**Background**

Hobby welders and small repair shops often work where there is no room for a fixed bench. They need a mobile welding table: a small bench on which one person lays out, clamps and welds light frames, with a place for the welding set underneath.

**Goals**

- A work surface of at least 800 x 400 mm, between 800 and 1,000 mm above the floor.
- It carries 240 kg spread over the surface, with no more than 2 mm of sag. It also carries a 40 kg welding set of up to 600 x 300 mm and 450 mm high.
- One person rolls it loaded, in any direction, over level concrete, and then locks it by foot. Locked and fully loaded, the surface sways no more than 5 mm under a 200 N side push.
- It takes single 16 mm stop pins and clamps with 16 mm posts, at points no more than 75 mm apart. The clamps' nuts, below the surface, need 25 mm clear all round the post's axis.
- At two opposite corners, stops can slide at least 100 mm in both directions, for squaring frames.
- The return clamp of a 200 A set can go on the surface or its edge.

**Constraints**

- 3,000 tables a year.
- Assembled mass of at most 35 kg, so that two people can lift it into a van.
- It passes a 700 mm doorway with its wheels and locks turned any way.
- It ships flat, and the buyer assembles it with ordinary spanners.
- Use is indoors and dry, among sparks, spatter and grinding dust.
- The works cost should be about €110, bought parts included.

The designer's answer:

**What has to be carried**

The top takes 240 kg, or about 2,350 N, and the shelf 40 kg. With a table of about 29 kg that makes 309 kg on the floor. A real floor loads four wheels unevenly, so I follow the usual rule for castors, count on three and size each for 309 / 3 = 103 kg. For margin I rate the top at 2,650 N and the shelf at 500 N, which makes it 117 kg.

The table is moved with work on it. Two wheels at one end and feet at the other would be cheaper, but the user would then lift about half of 309 kg. It needs four swivel castors, each with a lock.

**A thin sheet full of holes**

I make the top 915 x 460 mm, which uses the mass allowance for work area and still leaves a narrow table. The plain answer is thick plate. At this area, 6 mm plate with the holes cut out weighs 18.5 kg before it has any edge to bolt a leg to, and the table then weighs about 35.5 kg, just over the limit. Shrinking it to 800 x 400 mm would save the mass but give up a quarter of the surface. The cost aim also speaks against the extra steel.

So the top is 3 mm S235 sheet with four edges folded down 33 mm. Alone, it is too soft. A strip 1 mm wide across the 454 mm between the long flanges carries 0.0056 N/mm and has I = 2.25 mm⁴, so it sags 5 x 0.0056 x 454⁴ / (384 x 205,000 x 2.25) = 6.7 mm. Three ribs across the underside cure that. Each is a strip 30 mm deep and 3 mm thick, at x = 0 and ±127 mm. An outer rib gathers load from about 227 mm of the length, nearly 600 N, and sags about 0.5 mm even without help from the sheet. The long flanges bend too, and I estimate 1.5 mm for the whole top, to be tested.

The ribs and the clamps' nuts compete for the same space. On a 50 mm grid, a 3 mm rib midway between columns leaves 25 - 1.5 = 23.5 mm to a hole's centre, which is less than the nut needs. At 63.5 mm it leaves 30.25 mm. Fourteen columns by seven rows fit the sheet. Four slots take 14 of the 98 places, which leaves 84 holes. The slots lie in square pairs at two opposite corners, and a 16 mm pin slides about 127 mm in the short ones and 190 mm in the long ones. Holes and slots are 16.2 mm wide. The price of this grid is that two-pin stops made for a 50 mm pitch do not fit.

The top must conduct, so it is not painted; paint would have to be scraped off under every return clamp. One web between two holes is 47.3 x 3 = 142 mm², so 200 A through it alone is 1.4 A/mm². Zinc plating would conduct too, but it gives off fume near the arc. So the top is left bare and lightly oiled, and has to be tried for rust. The oil smokes where it is heated, and the user has to ventilate.

**Corners that bolt together and stay square**

A welded frame would be stiffer, but it does not ship flat. Square tube legs would pack well, but their bolts would need 16 threaded inserts or long through-bolts, and each foot a plug for its castor. Rolled 50 x 50 x 3 mm angle is open inside, so loose nuts go on by hand. Its outer faces nest in the corner of the top's flanges, which squares it. A 40 mm angle of the same thickness has about half the stiffness, and would double the legs' share of the sway.

The top rests on the legs' ends, so the bolts do not hang the load. A 2.5 mm bevel on each leg's two outer upper edges clears the 3 mm fold radius to within 0.05 mm.

The shelf sits inside the legs with its face at 355 mm. That leaves 507 mm under the flanges and ribs for the welding set. It is also the only brace below the top, so it has 25 mm flanges on all four sides and a bolt through each leg face. I choose 2 mm sheet: a strip across it sags about 3.6 mm under 40 kg spread, while 1.5 mm sheet would sag more than twice as much.

All 16 frame bolts are M8 x 16 with serrated flange nuts. They sit 26 mm from the leg's corner. At the shelf, each tip then stops 10 mm short of the neighbouring bolt's axis, so a 13 mm socket just passes.

**Getting the load into an offset wheel**

I buy the castor whole: a 70 x 28 mm wheel, an M12 stem and a 120 kg rating. Its pedal forces a spring-steel tongue onto the tread, and the tongue's tab into one of 12 notches in the fixed race, so one tread of the foot locks both wheel and swivel. The notches are 30 degrees apart, so a castor may turn by up to about 30 degrees before it catches.

The stem screws into a 25 mm long M12 coupling nut welded inside the leg's foot. The nut's axis lies 13.6 mm from both outer faces, which is the centroid of the angle, so the weight runs straight up the leg. The wheel trails by 31 mm, which puts 1,010 N x 31 mm = 31 N m into the joint. At 40 N m the stem clamps its collar with about 40 / (0.2 x 0.012) = 17 kN, and the ring of contact stays closed up to about 58 N m. A loose stem would carry all of that moment in its thread, so a serrated lock washer goes on each collar.

**Making 3,000 and putting one together**

Dedicated press tools for a 915 mm tray would burden 3,000 tops a year too heavily. A turret press makes each round hole in one hit, where a laser would trace all 84, so the top is punched and then folded. Its corners stay open, each flange ending 0.3 mm short of the next one's inner face, because the legs tie them. The ribs are laser cut and stitch welded in, and their 6 mm snipes clear the folds. The whole top is then oiled. The shelf has only eight holes, so it is laser cut, folded and powder coated. The legs are sawn and drilled in a jig. Both faces are drilled alike, so one leg fits every corner. The coupling nut is welded in before powder coating, with its thread and lower face masked.

The buyer bolts the legs loosely to the shelf, lowers the top over them, bolts it loosely and screws in the castors. The table is then squared on a level floor and tightened. This takes two 13 mm spanners and one of 19 mm.

**Against the brief**

- Surface: met, 915 x 460 mm at 895 mm.
- 240 kg with 2 mm of sag: to be tested; I estimate 1.5 mm.
- Welding set: met for room, with 507 mm of height and 809 mm between the legs on the long side, on a shelf 448 mm deep. Strength under 40 kg is to be tested.
- Rolling and locking: the castors swivel fully and lock by foot, and the 103 kg from the rule of three is within their 120 kg, on a floor level enough for all four to touch. Push and pedal force are to be tested.
- Sway of 5 mm: missed; the table can shift by 2 x 31 x sin 15° = 16 mm before the swivels have caught in their notches. I estimate 4 mm after that, to be tested.
- Pins and clamps: met, at 63.5 mm. The tightest nut space is 26 mm against 25 mm, beside a corner bolt's tip, which leaves 1 mm for the bolts' play and the folds.
- Sliding stops: met, 127 mm at least.
- Return current: met in section; heating at the clamp is to be tested.
- Sparks, spatter and dust: not met yet; they fall through the holes and slots onto the welding set. It needs a steel cover that leaves room for the clamps and for its cooling air. The castors' treads and swivel races have to be tried in them too.
- Mass: met as drawn, 29 kg. The outriggers, cover and stronger castors have to stay within the 35 - 29 = 6 kg left.
- Doorway: met as drawn, about 620 mm with free pedals turned outward on both sides. That leaves (700 - 620) / 2 = 40 mm a side for the other castors and the folded outriggers, to be checked.
- Flat shipping and spanners: met as drawn, with a top 33 mm deep, loose legs and castors, and spanners of 13 and 19 mm; how the outriggers and cover pack and bolt on is still open.
- 3,000 a year: not shown. None of the processes needs dedicated press tools, but the hours of punching, folding and welding have to be worked out.
- Cost: not costed, so the €110 is open until all parts and work are priced, outriggers, cover and stronger castors included. Thin ribbed sheet, one leg for all corners, stock angle and bought castors serve it.

The narrow stance is the main weakness. With the wheels trailing inward, they touch the floor 182 mm from the centreline. The empty table then tips at a side push of 29 x 9.81 x 182 / 895 = 58 N, or with about 110 kg on a long edge. A welding set on the shelf helps. Each long side also needs outriggers that ride just clear of the floor and fold in for doorways. Their reach has to be worked out for the empty table and tried by tipping it, and they cost mass and foot room.

The 240 kg must be spread. Over one end's castors it puts (240 + 69 / 2) / 2 = 137 kg on each, above their rating, and a small patch there overloads the sheet beside a slot. A floor so uneven that one wheel hangs free also overloads its two neighbours, at 309 / 2 = 155 kg each. Both overloads and the sway call for another castor, rated for at least (280 + 35) / 2 = 158 kg with the heaviest table allowed, and with a swivel that locks at any angle. It may cost more, and height, stem joint and doorway have to be checked with it. A 10 mm sill needs a push of about 758 x 24.5 / 25 = 740 N at each loaded wheel, and I expect the corners to yield, so the loaded table stays on level floor, and a warning label still has to be added to say so. The bolts need retightening once the powder coat under them has settled.

The model that follows still has the 120 kg castors, no outriggers and no cover for the welding set, and all three hold up its release.

design.py (build123d, millimetres) builds the pieces and their assembly, and ends with product, the parts list, where each made piece names the folder of its shop programs. Its other words: bodies: what moves as one, the first standing still; joins: how the copies of a body hold; joints: a tree, each at 0 in the pose drawn; followers: pushed along until they touch; rolls: how it runs on the floor; order: each copy with the way it comes from, and how far; show: about six seconds of the product at work; along: threaded on before the wire is fixed; carries: the load of its use; yearly: how many are made in a year; spec: the ratings, loads, sizes and flows of such a product.

FILE: design.py
"""Mobile welding table: a perforated top and a shelf, bolted to four angle legs on braked swivel castors."""

from math import cos, radians, tan

from build123d import *


# Top
LENGTH, WIDTH, HEIGHT = 915, 460, 895
TOP_T, TOP_FLANGE = 3, 33
CORNER_GAP = 0.3  # the corners stay open: the legs tie the flanges together
FIXTURE_D = 16.2  # for single 16 mm pins and clamps nutted from below; not for two-pin stops on a 50 grid, or bolts for 12 mm plate
PITCH, COLUMNS, ROWS = 63.5, 14, 7
LONG_SLOT, SHORT_SLOT = 4, 3  # places of the grid that each slot takes up
TOP_BOLT_DROP = 21
RIBS, RIB_PITCH = 3, 2 * PITCH  # across the underside, midway between columns of holes and clear of the slots
RIB_T, RIB_SNIPE, RIB_GAP = 3, 6, 0.5

# Legs and castor sockets
LEG_W, LEG_T = 50, 3
LEG_ROOT_R = 7  # the rolled angle's root fillet, which shelf, nuts and socket clear; the leg is drawn square there
LEG_BEVEL = 2.5  # leads the top on and clears its folds, so that it rests on the leg's end
BOLT_HOLE = 9  # ISO 273 medium, for M8
BOLT_GAUGE = 26  # from the heel of the angle; a socket spanner on one nut passes the other bolt's tip
SOCKET_AF, SOCKET_L = 19, 25
SOCKET_MOUTH = 13  # countersink that leads the stem in
STEM_D, STEM_PITCH, STEM_L = 12, 1.75, 30  # ISO 261 M12 coarse thread

# Shelf
SHELF_Z, SHELF_FLANGE = 355, 25
SHELF_T = 2  # its flanges are the legs' only brace
SHELF_BOLT_DROP = 13
SHELF_RELIEF = LEG_ROOT_R + 1  # each flange stops this far short of the corner

# Fasteners: ISO 4017 bolts, DIN 6923 serrated flange nuts
BOLT_D, BOLT_AF, BOLT_HEAD = 8, 13, 5.3
BOLT_L, BOLT_PITCH = 16, 1.25
NUT_H, NUT_FLANGE_D, NUT_FLANGE_T, NUT_CONE = 8, 17.9, 1.2, 20
LOCK_D, LOCK_BORE, LOCK_T = 20.5, 13, 1  # DIN 6798 A M12 on each castor stem

# Castor, bought whole. Points are (x, z) from the floor under its stem; it trails toward -x
CASTOR_H = 100  # the collar stands high enough above the cup to take an ordinary 19 mm spanner
WHEEL_D, WHEEL_W, HUB_D, GUARD_D, TRAIL = 70, 28, 53, 44, 31
TREAD_R, RIM_PROUD = 7, 0.5
SLEEVE_D, HUB_W, AXLE_NUT_H = 14, 20, 6.8
CUP_D, CUP_Z, CUP_H, CUP_R, DISH_D, DISH_H, COLLAR_AF = 55, 85, 6, 4, 36, 2, 19
RACE_D, RACE_T = 32, 2
NOTCHES, NOTCH_W, NOTCH_DEPTH = 12, 4, 3  # in the rim of the lower race, for the swivel lock
FORK_T, FORK_W, FORK_TOP, CROWN_D, DECK_END = 2.5, 42, 83, 62, -49
WAIST_R, THROAT_R, AXLE_BOSS_R, EAR_R = 20, 7, 12, 7
NOSE = (24, 74)  # where the cheeks' slanted edge ends
RIVET_D, RIVET_HEAD_D, RIVET_HEAD_H = 4, 7, 1.2
PEDAL_W, PEDAL_T, PEDAL_SWING = 40, 2, 45
PEDAL_EYE_R, TOE_R, TOE_PAD_W, RIDGE_R, RIDGES = 6, 6, 7, 1.2, 3
TONGUE_W, TONGUE_T = 32, 1.5
TOGGLE_D, TOGGLE_ARM, TOGGLE_ANGLE = 5, 9.5, -82  # 8 degrees past dead centre when locked
PLAY = 0.2
AXLE = (-TRAIL, WHEEL_D / 2)
TONGUE_PIVOT, PEDAL_PIVOT = (-43, 73), (-65, 73)
TAB_LINE = [(-15, 81), (-15, 76)]  # the tongue's front end, which rises into a notch of the race
TONGUE_LINE = [(-43, 76), (-47, 79), (-57, 79), (-54.5, 60.3), (-74, 60.3)]  # its knee presses into the tread
PEDAL_LINE = [(1, 18), (-10, 6), (-13, -14), (-22, -20)]  # from its pivot: release lip to toe
SWIVELS = [6, 10, -2, -4]

# Worked out
HEEL_X, HEEL_Y = LENGTH / 2 - TOP_T, WIDTH / 2 - TOP_T
FOOT_Z = CASTOR_H + LOCK_T
LEG_L = HEIGHT - TOP_T - FOOT_Z
RIB_L, RIB_H = 2 * (HEEL_Y - RIB_GAP), TOP_FLANGE - TOP_T
SHELF_L, SHELF_W = 2 * (HEEL_X - LEG_T), 2 * (HEEL_Y - LEG_T)
BOLT_X, BOLT_Y = HEEL_X - BOLT_GAUGE, HEEL_Y - BOLT_GAUGE
TOP_BOLT_Z, SHELF_BOLT_Z = HEIGHT - TOP_BOLT_DROP, SHELF_Z - SHELF_BOLT_DROP
LEG_HOLES = [SHELF_BOLT_Z - FOOT_Z, TOP_BOLT_Z - FOOT_Z]
SOCKET_TURN = 45  # an edge of the hexagon lies on each face of the angle, at the root of an open V for the weld
SOCKET_INSET = LEG_T + SOCKET_AF / 2 / cos(radians(30)) * cos(radians(60 - SOCKET_TURN))


def grid(column, row):
    return (column - (COLUMNS - 1) / 2) * PITCH, (row - (ROWS - 1) / 2) * PITCH


# A square pair of slots at two opposite corners; holes take the rest of the grid
SLOT_PLACES = [[(c, 0) for c in range(LONG_SLOT)], [(0, 1 + r) for r in range(SHORT_SLOT)]]
SLOT_PLACES += [[(COLUMNS - 1 - c, ROWS - 1 - r) for c, r in slot] for slot in SLOT_PLACES]
SLOTS = [(grid(*slot[0]), grid(*slot[-1])) for slot in SLOT_PLACES]
HOLE_PLACES = [(c, r) for r in range(ROWS) for c in range(COLUMNS) if not any((c, r) in slot for slot in SLOT_PLACES)]


def tray(length, width, depth, t, bolt_drop, relief):
    """A sheet with its face at z = 0 and four edges folded down on a radius of t. Each flange ends relief short of the corner, and has two bolt holes."""
    fold = 2 * t
    end, ear = max(fold, relief), fold - relief
    with BuildPart() as part:
        for plane, across, along in ((Plane.YZ, width, length), (Plane.XZ, length, width)):
            with BuildSketch(plane) as section:
                Rectangle(across, depth, align=(Align.CENTER, Align.MAX))
                fillet(section.vertices().group_by(Axis.Y)[-1], fold)
                with Locations((0, -t)):
                    RectangleRounded(across - 2 * t, 2 * depth, t, align=(Align.CENTER, Align.MAX), mode=Mode.SUBTRACT)
            extrude(amount=along / 2 - end, both=True)
        if ear > 0:  # below the folds, the flanges run on toward the corner
            with BuildSketch(Plane.XY.offset(-fold)):
                with GridLocations(length - 2 * fold + ear, width - t, 2, 2):
                    Rectangle(ear, t)
                with GridLocations(length - t, width - 2 * fold + ear, 2, 2):
                    Rectangle(t, ear)
            extrude(amount=fold - depth)
        else:  # the face is cut across the corner, from fold to fold
            with BuildSketch() as face:
                Rectangle(length - 2 * fold, width - 2 * fold)
                chamfer(face.vertices(), relief - fold)
            extrude(amount=-t)
        for plane, place in ((Plane.YZ, BOLT_Y), (Plane.XZ, BOLT_X)):
            with BuildSketch(plane):
                with Locations((-place, -bolt_drop), (place, -bolt_drop)):
                    Circle(BOLT_HOLE / 2)
            extrude(amount=length, both=True, mode=Mode.SUBTRACT)
    return part.part


def make_top():
    with BuildPart() as top:
        add(tray(LENGTH, WIDTH, TOP_FLANGE, TOP_T, TOP_BOLT_DROP, TOP_T + CORNER_GAP))
        with BuildSketch():
            with Locations([grid(*place) for place in HOLE_PLACES]):
                Circle(FIXTURE_D / 2)
            for start, end in SLOTS:
                SlotCenterPoint((Vector(start) + Vector(end)) / 2, end, FIXTURE_D)
        extrude(amount=-TOP_T, mode=Mode.SUBTRACT)
    return top.part


def make_rib():
    """A flat strip, drawn lying down, its upper edge on the x axis. The snipes clear the top's folds."""
    with BuildPart() as rib:
        with BuildSketch() as outline:
            Rectangle(RIB_L, RIB_H, align=(Align.CENTER, Align.MAX))
            chamfer(outline.vertices().group_by(Axis.Y)[-1], RIB_SNIPE)
        extrude(amount=RIB_T / 2, both=True)
    return rib.part


def make_shelf():
    return tray(SHELF_L, SHELF_W, SHELF_FLANGE, SHELF_T, SHELF_BOLT_DROP, SHELF_RELIEF)


def make_leg():
    """Rolled equal angle, its heel on the z axis. Both faces are drilled alike, so it fits any corner."""
    with BuildPart() as leg:
        with BuildSketch():
            Rectangle(LEG_W, LEG_T, align=Align.MIN)
            Rectangle(LEG_T, LEG_W, align=Align.MIN)
        extrude(amount=LEG_L)
        chamfer(leg.edges().group_by(Axis.Z)[-1].group_by(SortBy.LENGTH)[-1], LEG_BEVEL)
        for plane in (Plane.XZ, Plane.YZ):
            with BuildSketch(plane):
                with Locations([(BOLT_GAUGE, z) for z in LEG_HOLES]):
                    Circle(BOLT_HOLE / 2)
            extrude(amount=LEG_T, both=True, mode=Mode.SUBTRACT)
    return leg.part


def hexagon(across_flats, height):
    """A hexagon on z = 0 with its corners chamfered at both ends."""
    flat, corner = across_flats / 2, across_flats / 2 / cos(radians(30))
    with BuildPart() as part:
        with BuildSketch():
            RegularPolygon(corner, 6)
        extrude(amount=height)
        with BuildSketch(Plane.XZ):
            rise = (corner - flat) * tan(radians(30))
            Polygon((0, 0), (flat, 0), (2 * corner - flat, 2 * rise), (2 * corner - flat, height - 2 * rise), (flat, height), (0, height), align=None)
        revolve(axis=Axis.Z, mode=Mode.INTERSECT)
    return part.part


def make_socket():
    """A stock coupling nut for the castor's M12 stem, bought unplated."""
    with BuildPart() as socket:
        add(hexagon(SOCKET_AF, SOCKET_L))
        Hole(STEM_D / 2)
        chamfer(socket.faces().filter_by(GeomType.CYLINDER).edges().filter_by(GeomType.CIRCLE), (SOCKET_MOUTH - STEM_D) / 2)
    return socket.part


def make_bolt():
    with BuildPart() as bolt:
        add(hexagon(BOLT_AF, BOLT_HEAD))
        Cylinder(BOLT_D / 2, BOLT_L, align=(Align.CENTER, Align.CENTER, Align.MAX))
        chamfer(bolt.edges().sort_by(Axis.Z)[0], 0.6)
    return bolt.part


def make_lock_washer():
    """Drawn flat, without its teeth"""
    with BuildPart() as washer:
        with BuildSketch():
            Circle(LOCK_D / 2)
            Circle(LOCK_BORE / 2, mode=Mode.SUBTRACT)
        extrude(amount=LOCK_T)
    return washer.part


def make_nut():
    """Drawn without the teeth under its flange"""
    with BuildPart() as nut:
        add(hexagon(BOLT_AF, NUT_H))
        with BuildSketch(Plane.XZ):
            rim = NUT_FLANGE_D / 2
            Polygon((0, 0), (rim, 0), (rim, NUT_FLANGE_T), (0, NUT_FLANGE_T + rim * tan(radians(NUT_CONE))), align=None)
        revolve(axis=Axis.Z)
        Hole(BOLT_D / 2)
    return nut.part


def make_castor_stem():
    """Stem, spanner collar, race cups and kingpin as one solid, without the balls"""
    rim, top, under = CUP_D / 2, CUP_Z + CUP_H, CUP_Z - FORK_T - PLAY / 4
    with BuildPart() as stem:
        with BuildSketch(Plane.XZ) as section:
            Polygon((0, under - RACE_T), (RACE_D / 2, under - RACE_T), (RACE_D / 2, under), (STEM_D / 2, under), (STEM_D / 2, CUP_Z),
                    (rim, CUP_Z), (rim, top), (DISH_D / 2, top), (DISH_D / 2 - 2 * DISH_H, top - DISH_H), (0, top - DISH_H), align=None)
            fillet(section.vertices().group_by(Axis.Y)[-1], CUP_R)
        revolve(axis=Axis.Z)
        with BuildSketch(Plane.XY.offset(under)):
            with PolarLocations(RACE_D / 2, NOTCHES):
                Rectangle(2 * NOTCH_DEPTH, NOTCH_W)
        extrude(amount=-RACE_T, mode=Mode.SUBTRACT)
        with Locations((0, 0, top - DISH_H)):
            add(hexagon(COLLAR_AF, CASTOR_H - top + DISH_H))
        with BuildSketch(Plane.XY.offset(CASTOR_H)):
            Circle(STEM_D / 2)
        extrude(amount=STEM_L)
        chamfer(stem.edges().sort_by(Axis.Z)[-1], 1)
    return stem.part


def fork_form(inset):
    """The fork's drawn form, or its inside: a round crown that narrows into two flat cheeks."""
    with BuildPart() as form:
        for z, nose in ((0, FORK_W + 1), (NOSE[1] - 1, CROWN_D), (FORK_TOP - inset, CROWN_D)):
            with BuildSketch(Plane.XY.offset(z)) as plan:
                with Locations(Rot(Z=180)):
                    Circle(nose / 2 - inset)
                Rectangle(2 * CROWN_D, FORK_W - 2 * inset, align=(Align.MAX, Align.CENTER))
                fillet(plan.vertices().group_by(Axis.X)[1], WAIST_R + inset)
        loft(ruled=True)
        fillet(form.edges().group_by(Axis.Z)[-1].sort_by(Axis.X)[1:], FORK_T + 0.3 - inset)
        with BuildSketch(Plane.XY.offset(FORK_TOP - inset)):
            Circle(CUP_D / 2 - 1 - inset)
        extrude(amount=CUP_Z - FORK_TOP, taper=30)
    return form.part


def make_castor_fork():
    """The pressed fork with its axle bolt, lock nut and two brake rivets, as one solid"""
    back, ear_top, ear_under = AXLE[0] - AXLE_BOSS_R, PEDAL_PIVOT[1] + EAR_R, PEDAL_PIVOT[1] - EAR_R
    cheeks = Plane.XZ.offset(FORK_W / 2), Plane.XZ.offset(-FORK_W / 2)
    with BuildPart() as fork:
        add(fork_form(0))
        add(fork_form(FORK_T), mode=Mode.SUBTRACT)
        with BuildSketch(Plane.XZ) as side:
            Polygon((CROWN_D, CASTOR_H), (DECK_END, CASTOR_H), (DECK_END, ear_top), (PEDAL_PIVOT[0], ear_top),
                    (PEDAL_PIVOT[0], ear_under), (back, ear_under), (back, AXLE[1]),
                    Vector(AXLE) + Vector(AXLE_BOSS_R, 0).rotate(Axis.Z, -45), NOSE, (CROWN_D, NOSE[1]), align=None)
            fillet(side.vertices().sort_by_distance((back, ear_under))[0], THROAT_R)
            with Locations(AXLE):
                Circle(AXLE_BOSS_R)
            with Locations(PEDAL_PIVOT):
                Circle(EAR_R)
        extrude(amount=CROWN_D, both=True, mode=Mode.INTERSECT)
        Hole(STEM_D / 2 + PLAY)
        with BuildSketch(Plane.XZ):
            with Locations(AXLE):
                Circle(BOLT_D / 2)
            with Locations(TONGUE_PIVOT, PEDAL_PIVOT):
                Circle(RIVET_D / 2)
        extrude(amount=FORK_W / 2, both=True)
        for face, height in ((cheeks[0], BOLT_HEAD), (cheeks[1].offset(-AXLE_NUT_H), AXLE_NUT_H)):
            with Locations(face * Pos(AXLE)):
                add(hexagon(BOLT_AF, height))
        with BuildSketch(cheeks[0]):
            with Locations(TONGUE_PIVOT, PEDAL_PIVOT):
                Circle(RIVET_HEAD_D / 2)
                Circle(RIVET_D / 2 - 0.7, mode=Mode.SUBTRACT)
        mirror(extrude(amount=RIVET_HEAD_H, taper=25), Plane.XZ)
    return fork.part


def about_axle(half_section, radius=0):
    """A ring round the axle from half of its section, given as (across, radius); its outer corners are rounded."""
    with BuildPart() as ring:
        with BuildSketch(Plane((AXLE[0], 0, AXLE[1]), x_dir=(0, 1, 0), z_dir=(1, 0, 0))) as section:
            Polygon(*half_section, *[(-y, r) for y, r in reversed(half_section)], align=None)
            if radius:
                fillet(section.vertices().group_by(Axis.Y)[-1], radius)
        revolve(axis=Axis((AXLE[0], 0, AXLE[1]), (0, 1, 0)))
    return ring.part


def make_castor_tread():
    return about_axle([(WHEEL_W / 2, HUB_D / 2), (WHEEL_W / 2 - 1, WHEEL_D / 2)], TREAD_R)


def make_castor_hub():
    rim, recess = WHEEL_W / 2 + RIM_PROUD, GUARD_D / 2 + 1
    return about_axle([(HUB_W / 2, SLEEVE_D / 2 + PLAY / 4), (HUB_W / 2, recess), (rim, recess), (rim, HUB_D / 2)])


def make_castor_guard():
    """The two plastic dust caps and their steel spacer sleeve, as one solid"""
    inner, outer = HUB_W / 2 + PLAY, FORK_W / 2 - FORK_T
    return about_axle([(outer, BOLT_D / 2), (outer, AXLE_BOSS_R - 2), (outer - 2.5, AXLE_BOSS_R + 4), (WHEEL_W / 2, GUARD_D / 2),
                       (inner, GUARD_D / 2), (inner, SLEEVE_D / 2)])


def strip(points, t, radius):
    """The section of a strip bent along the points."""
    with BuildSketch(mode=Mode.PRIVATE) as section:
        with BuildLine():
            FilletPolyline(points, radius=radius)
            offset(amount=t / 2)
        make_face()
    return section.sketch


def make_castor_pedal():
    """Drawn down, locked: the bar between its cheeks holds the tongue on the tread."""
    lip, knee, heel, toe = map(Vector, PEDAL_LINE)
    toggle, cheek = Vector(TOGGLE_ARM, 0).rotate(Axis.Z, TOGGLE_ANGLE), FORK_W / 2 - FORK_T - PLAY
    side = Plane.XZ.shift_origin((PEDAL_PIVOT[0], 0, PEDAL_PIVOT[1]))
    with BuildPart() as pedal:
        with BuildSketch(side):
            add(strip(PEDAL_LINE, PEDAL_T, 8))
            with Locations([lip + (knee - lip) * k / RIDGES + Vector(-1, 1) * PEDAL_T / 4 for k in range(RIDGES)]):
                Circle(RIDGE_R)
        extrude(amount=PEDAL_W / 2, both=True)
        with BuildSketch():
            with Locations((PEDAL_PIVOT[0] + toe.X - PEDAL_T / 4, 0)):
                RectangleRounded(WHEEL_D, PEDAL_W + PLAY, TOE_R, align=(Align.MIN, Align.CENTER))
        extrude(amount=2 * CASTOR_H, mode=Mode.INTERSECT)
        with BuildSketch(Plane(side.from_local_coords((heel + toe) / 2), x_dir=(0, 1, 0), z_dir=(toe.Y - heel.Y, 0, heel.X - toe.X))):
            SlotOverall(PEDAL_W - TOE_R, TOE_PAD_W)
        extrude(amount=PEDAL_T, taper=30)
        with BuildSketch(side.offset(cheek)):
            Polygon(knee + Vector(2, 1), heel, heel + Vector(4, 0), toggle, (0, PEDAL_EYE_R), align=None)
            Circle(PEDAL_EYE_R)
            Circle(RIVET_D / 2 + PLAY / 2, mode=Mode.SUBTRACT)
        mirror(extrude(amount=-PEDAL_T), Plane.XZ)
        with BuildSketch(side):
            with Locations(toggle):
                Circle(TOGGLE_D / 2)
        extrude(amount=cheek, both=True)
    return pedal.part


def make_castor_tongue():
    """The spring-steel brake; it lifts off the tread, and its tab drops out of the race, when the pedal lets it go."""
    tail, shoulder, neck, tab = TONGUE_LINE[-1][0] - TONGUE_T, AXLE[0], TAB_LINE[0][0] - NOTCH_DEPTH, NOTCH_W / 2 - PLAY
    with BuildPart() as tongue:
        with BuildSketch(Plane.XZ):
            add(strip(TAB_LINE + TONGUE_LINE, TONGUE_T, 2))
            with Locations(TONGUE_PIVOT):
                Circle(RIVET_D / 2 + TONGUE_T)
                Circle(RIVET_D / 2 + PLAY / 2, mode=Mode.SUBTRACT)
        extrude(amount=TONGUE_W / 2, both=True)
        with BuildSketch():
            half = [(tail, TONGUE_W / 2), (shoulder, TONGUE_W / 2), (neck, tab), (0, tab)]
            Polygon(*[(x, -y) for x, y in half], *reversed(half), align=None)
        extrude(amount=CASTOR_H, mode=Mode.INTERSECT)
    return tongue.part


RIB_PLACES = [Pos((k - (RIBS - 1) / 2) * RIB_PITCH, 0, HEIGHT - TOP_T) * Plane.YZ.location for k in range(RIBS)]

# Corners, anticlockwise from the front left; each has its x and y along the leg's two faces
CORNERS = [Pos(sx * HEEL_X, sy * HEEL_Y) * Rot(Z=90 * k) for k, (sx, sy) in enumerate([(-1, -1), (1, -1), (1, 1), (-1, 1)])]
SOCKETS = [corner * Pos(SOCKET_INSET, SOCKET_INSET, FOOT_Z) * Rot(Z=SOCKET_TURN) for corner in CORNERS]
CASTORS = [Pos(socket.position.X, socket.position.Y) * Rot(Z=swivel) for socket, swivel in zip(SOCKETS, SWIVELS)]


def bolt_places(z):
    """The eight holes at a height, on the legs' outer faces, z pointing outward."""
    faces = [Plane.XZ * Pos(BOLT_GAUGE, z), Plane.YZ * Pos(BOLT_GAUGE, z) * Rot(Y=180)]
    return [corner * face for corner in CORNERS for face in faces]


TOP_BOLTS = [place * Pos(Z=TOP_T) for place in bolt_places(TOP_BOLT_Z)]
SHELF_BOLTS = bolt_places(SHELF_BOLT_Z)  # two at every corner
NUTS = [place * Rot(Y=180) * Pos(Z=grip) for places, grip in ((SHELF_BOLTS, LEG_T + SHELF_T), (TOP_BOLTS, TOP_T + LEG_T)) for place in places]

if __name__ == "__main__":
    rib, leg, socket = make_rib(), make_leg(), make_socket()
    bolt, nut, lock_washer = make_bolt(), make_nut(), make_lock_washer()
    stem, fork, guard, hub = make_castor_stem(), make_castor_fork(), make_castor_guard(), make_castor_hub()
    tread, pedal, tongue = make_castor_tread(), make_castor_pedal(), make_castor_tongue()
    assembly = Compound(children=[
        Pos(Z=HEIGHT) * make_top(),  # Top-1
        *[place * rib for place in RIB_PLACES],  # Rib
        Pos(Z=SHELF_Z) * make_shelf(),  # Shelf-1
        *[corner * Pos(Z=FOOT_Z) * leg for corner in CORNERS],  # Leg
        *[place * socket for place in SOCKETS],  # Socket
        *[place * bolt for place in SHELF_BOLTS + TOP_BOLTS],  # Bolt
        *[place * nut for place in NUTS],  # Nut
        *[place * Pos(Z=CASTOR_H) * lock_washer for place in CASTORS],  # Lock washer
        *[place * stem for place in CASTORS],  # Castor stem
        *[place * fork for place in CASTORS],  # Castor fork
        *[place * guard for place in CASTORS],  # Castor guard
        *[place * hub for place in CASTORS],  # Castor hub
        *[place * tread for place in CASTORS],  # Castor tread
        *[place * pedal for place in CASTORS],  # Castor pedal
        *[place * tongue for place in CASTORS],  # Castor tongue
    ])

CASTOR = f"swivel castor {WHEEL_D} x {WHEEL_W}, total-lock brake, M{STEM_D} x {STEM_L} stem, 120 kg"  # three carry the table and its rated loads
FOUR = range(1, 5)
RIB_COPIES = [f"Rib-{k + 1}" for k in range(RIBS)]


def way(place, direction):
    """A direction at a place, in the product's axes."""
    return list((Rot(*place.orientation) * Pos(direction)).position)


def hinge(name, n, on, point, direction, **more):
    """A joint of castor n."""
    place = CASTORS[n - 1]
    return {"name": f"{name} {n}", "type": "hinge", "on": on, "moves": f"{name} {n}",
            "at": list((place * Pos(point[0], 0, point[1])).position), "axis": way(place, direction), **more}


def fastening(places, first):
    """The nut is held up inside the leg, and the bolt is run into it from outside; all stay loose until the top is on."""
    steps = []
    for k, place in enumerate(places):
        steps += [{"put": [f"Nut-{first + k}"], "from": way(CORNERS[k // 2], (3, 3, -4)), "travel": 120}]
        steps += [{"put": [f"Bolt-{first + k}"], "from": way(place, (0, 0, 1)), "travel": BOLT_L + 5}]
    return steps


def each(name, value):
    return {f"{name} {n}": value for n in FOUR}


product = {
    "name": "Mobile welding table",
    "yearly": 3000,
    "pieces": {
        # Top and ribs are left bare, and oiled once welded: zinc would give off fume near the arc
        "Top": {"folder": "top", "material": "mild steel S235", "finish": "#85878a steel"},
        "Rib": {"folder": "rib", "material": "mild steel S235", "finish": "#85878a steel"},
        "Shelf": {"folder": "shelf", "material": "mild steel S235", "finish": "black paint"},
        "Leg": {"folder": "leg", "material": "mild steel S235", "finish": "black paint"},
        # Coated with its leg, thread and lower face masked
        "Socket": {"bought": f"hexagon coupling nut M{STEM_D} x {SOCKET_L}, unplated", "material": "cold-heading steel C10C", "finish": "black paint", "grams": 42,
                   "threads": [{"male": False, "d": STEM_D, "pitch": STEM_PITCH, "from": [0, 0, 0], "to": [0, 0, SOCKET_L]}]},
        "Bolt": {"bought": f"ISO4017 M{BOLT_D}x{BOLT_L}", "finish": "zinc steel"},  # class 8.8, tightened to 22 N m
        "Nut": {"bought": f"serrated flange nut DIN 6923 M{BOLT_D}, class 8", "material": "steel", "finish": "zinc steel", "grams": 7,
                "threads": [{"male": False, "d": BOLT_D, "pitch": BOLT_PITCH, "from": [0, 0, 0], "to": [0, 0, NUT_H]}]},
        "Lock washer": {"bought": f"serrated lock washer DIN 6798 A M{STEM_D}", "material": "spring steel", "finish": "zinc steel", "grams": 2},
        "Castor stem": {"bought": CASTOR, "material": "steel", "finish": "zinc steel", "grams": 110,  # tightened to 40 N m
                        "threads": [{"male": True, "d": STEM_D, "pitch": STEM_PITCH, "from": [0, 0, CASTOR_H], "to": [0, 0, CASTOR_H + STEM_L]}]},
        "Castor fork": {"bought": CASTOR, "material": "steel", "finish": "zinc steel", "grams": 210},
        "Castor guard": {"bought": CASTOR, "material": "PP", "finish": "grey plastic", "grams": 25},
        "Castor hub": {"bought": CASTOR, "material": "PP", "finish": "#a5a59b plastic", "grams": 55},
        "Castor tread": {"bought": CASTOR, "material": "rubber PU", "finish": "#7d1519 plastic", "grams": 60},
        "Castor pedal": {"bought": CASTOR, "material": "steel", "finish": "zinc steel", "grams": 40},
        "Castor tongue": {"bought": CASTOR, "material": "spring steel", "finish": "blackened steel", "grams": 15},
    },
    "bodies": {
        "frame": ["Top-1"],
        **{f"{body} {n}": [f"Castor {part}-{n}" for part in parts] for n in FOUR
           for body, parts in (("swivel", ["fork", "guard"]), ("wheel", ["hub", "tread"]), ("pedal", ["pedal"]), ("brake", ["tongue"]))},
    },
    "joins": [
        *[[f"Socket-{n}", f"Leg-{n}", "weld"] for n in FOUR],  # on a jig's threaded spigot, flush with the leg's end: a MIG seam of 3 mm throat down each side
        *[[rib, "Top-1", "weld"] for rib in RIB_COPIES],  # clamped flat: 25 mm MIG stitches between the rows of holes, on alternate sides, and a seam at each flange
    ],
    "joints": [joint for n in FOUR for joint in (
        hinge("swivel", n, "frame", (0, CUP_Z), (0, 0, 1), after={f"pedal {n}": PEDAL_SWING}, holds_by=[f"Castor tongue-{n}", f"Castor stem-{n}"]),
        hinge("wheel", n, f"swivel {n}", AXLE, (0, 1, 0), after={f"pedal {n}": PEDAL_SWING}, holds_by=[f"Castor tongue-{n}", f"Castor tread-{n}"]),
        hinge("pedal", n, f"swivel {n}", PEDAL_PIVOT, (0, 1, 0), range=[0, PEDAL_SWING], holds_by=[f"Castor pedal-{n}", f"Castor tongue-{n}"]),
        hinge("brake", n, f"swivel {n}", TONGUE_PIVOT, (0, 1, 0), range=[-0.2, 4]))],
    "followers": [{"joint": f"brake {n}", "between": [f"Castor tongue-{n}", f"Castor pedal-{n}"], "toward": 1} for n in FOUR],
    "rolls": {"along": [1, 0, 0], "wheels": [[f"wheel {n}", f"Castor tread-{n}"] for n in FOUR]},  # it rolls any way
    "order": [
        {"group": "top", "steps": [{"put": ["Top-1"]}, {"put": RIB_COPIES, "from": [0, 0, -1], "travel": 40}]},
        *[{"group": f"leg {n}", "steps": [{"put": [f"Leg-{n}"]}, {"put": [f"Socket-{n}"], "from": [0, 0, -1], "travel": 30}]} for n in FOUR],
        {"put": ["Shelf-1"]},
        *[{"put": [f"@leg {n}"], "from": way(corner, (-1, -1, 0)), "travel": 80} for n, corner in zip(FOUR, CORNERS)],
        *fastening(SHELF_BOLTS, 1),
        {"put": ["@top"], "from": [0, 0, 1], "travel": 40},
        *fastening(TOP_BOLTS, 1 + len(SHELF_BOLTS)),
        *[{"group": f"castor {n}", "steps": [{"put": [f"Castor {part}-{n}" for part in ("stem", "fork", "guard", "hub", "tread", "pedal", "tongue")]},
                                             {"put": [f"Lock washer-{n}"], "from": [0, 0, 1], "travel": 40}]} for n in FOUR],
        *[{"put": [f"@castor {n}"], "from": [0, 0, -1], "travel": 40} for n in FOUR],
    ],
    "show": [
        {"move": each("pedal", PEDAL_SWING), "seconds": 0.8},
        {"move": {f"swivel {n}": -swivel for n, swivel in zip(FOUR, SWIVELS)}, "seconds": 0.3},
        {"move": {"roll": 300}, "seconds": 1.6},
        {"move": {f"swivel {n}": 180 - swivel for n, swivel in zip(FOUR, SWIVELS)}, "seconds": 1},
        {"move": {"roll": 0}, "seconds": 1.6},
        {"move": each("swivel", 180), "seconds": 0.2},
        {"move": each("pedal", 0), "seconds": 0.7},
    ],
    "carries": [{"on": ["Top-1"], "newtons": 2650}, {"on": ["Shelf-1"], "newtons": 500}],
    # The top shares only its holes' diameter with the 16 mm system: pitch and thickness are this table's own
    "spec": {"size": [None, None, HEIGHT], "grams": 29000, "mates": [["Top-1", "weld table 16"], ["Top-1", f"holes {PITCH}"], ["Socket-1", f"M{STEM_D}"]]},
}
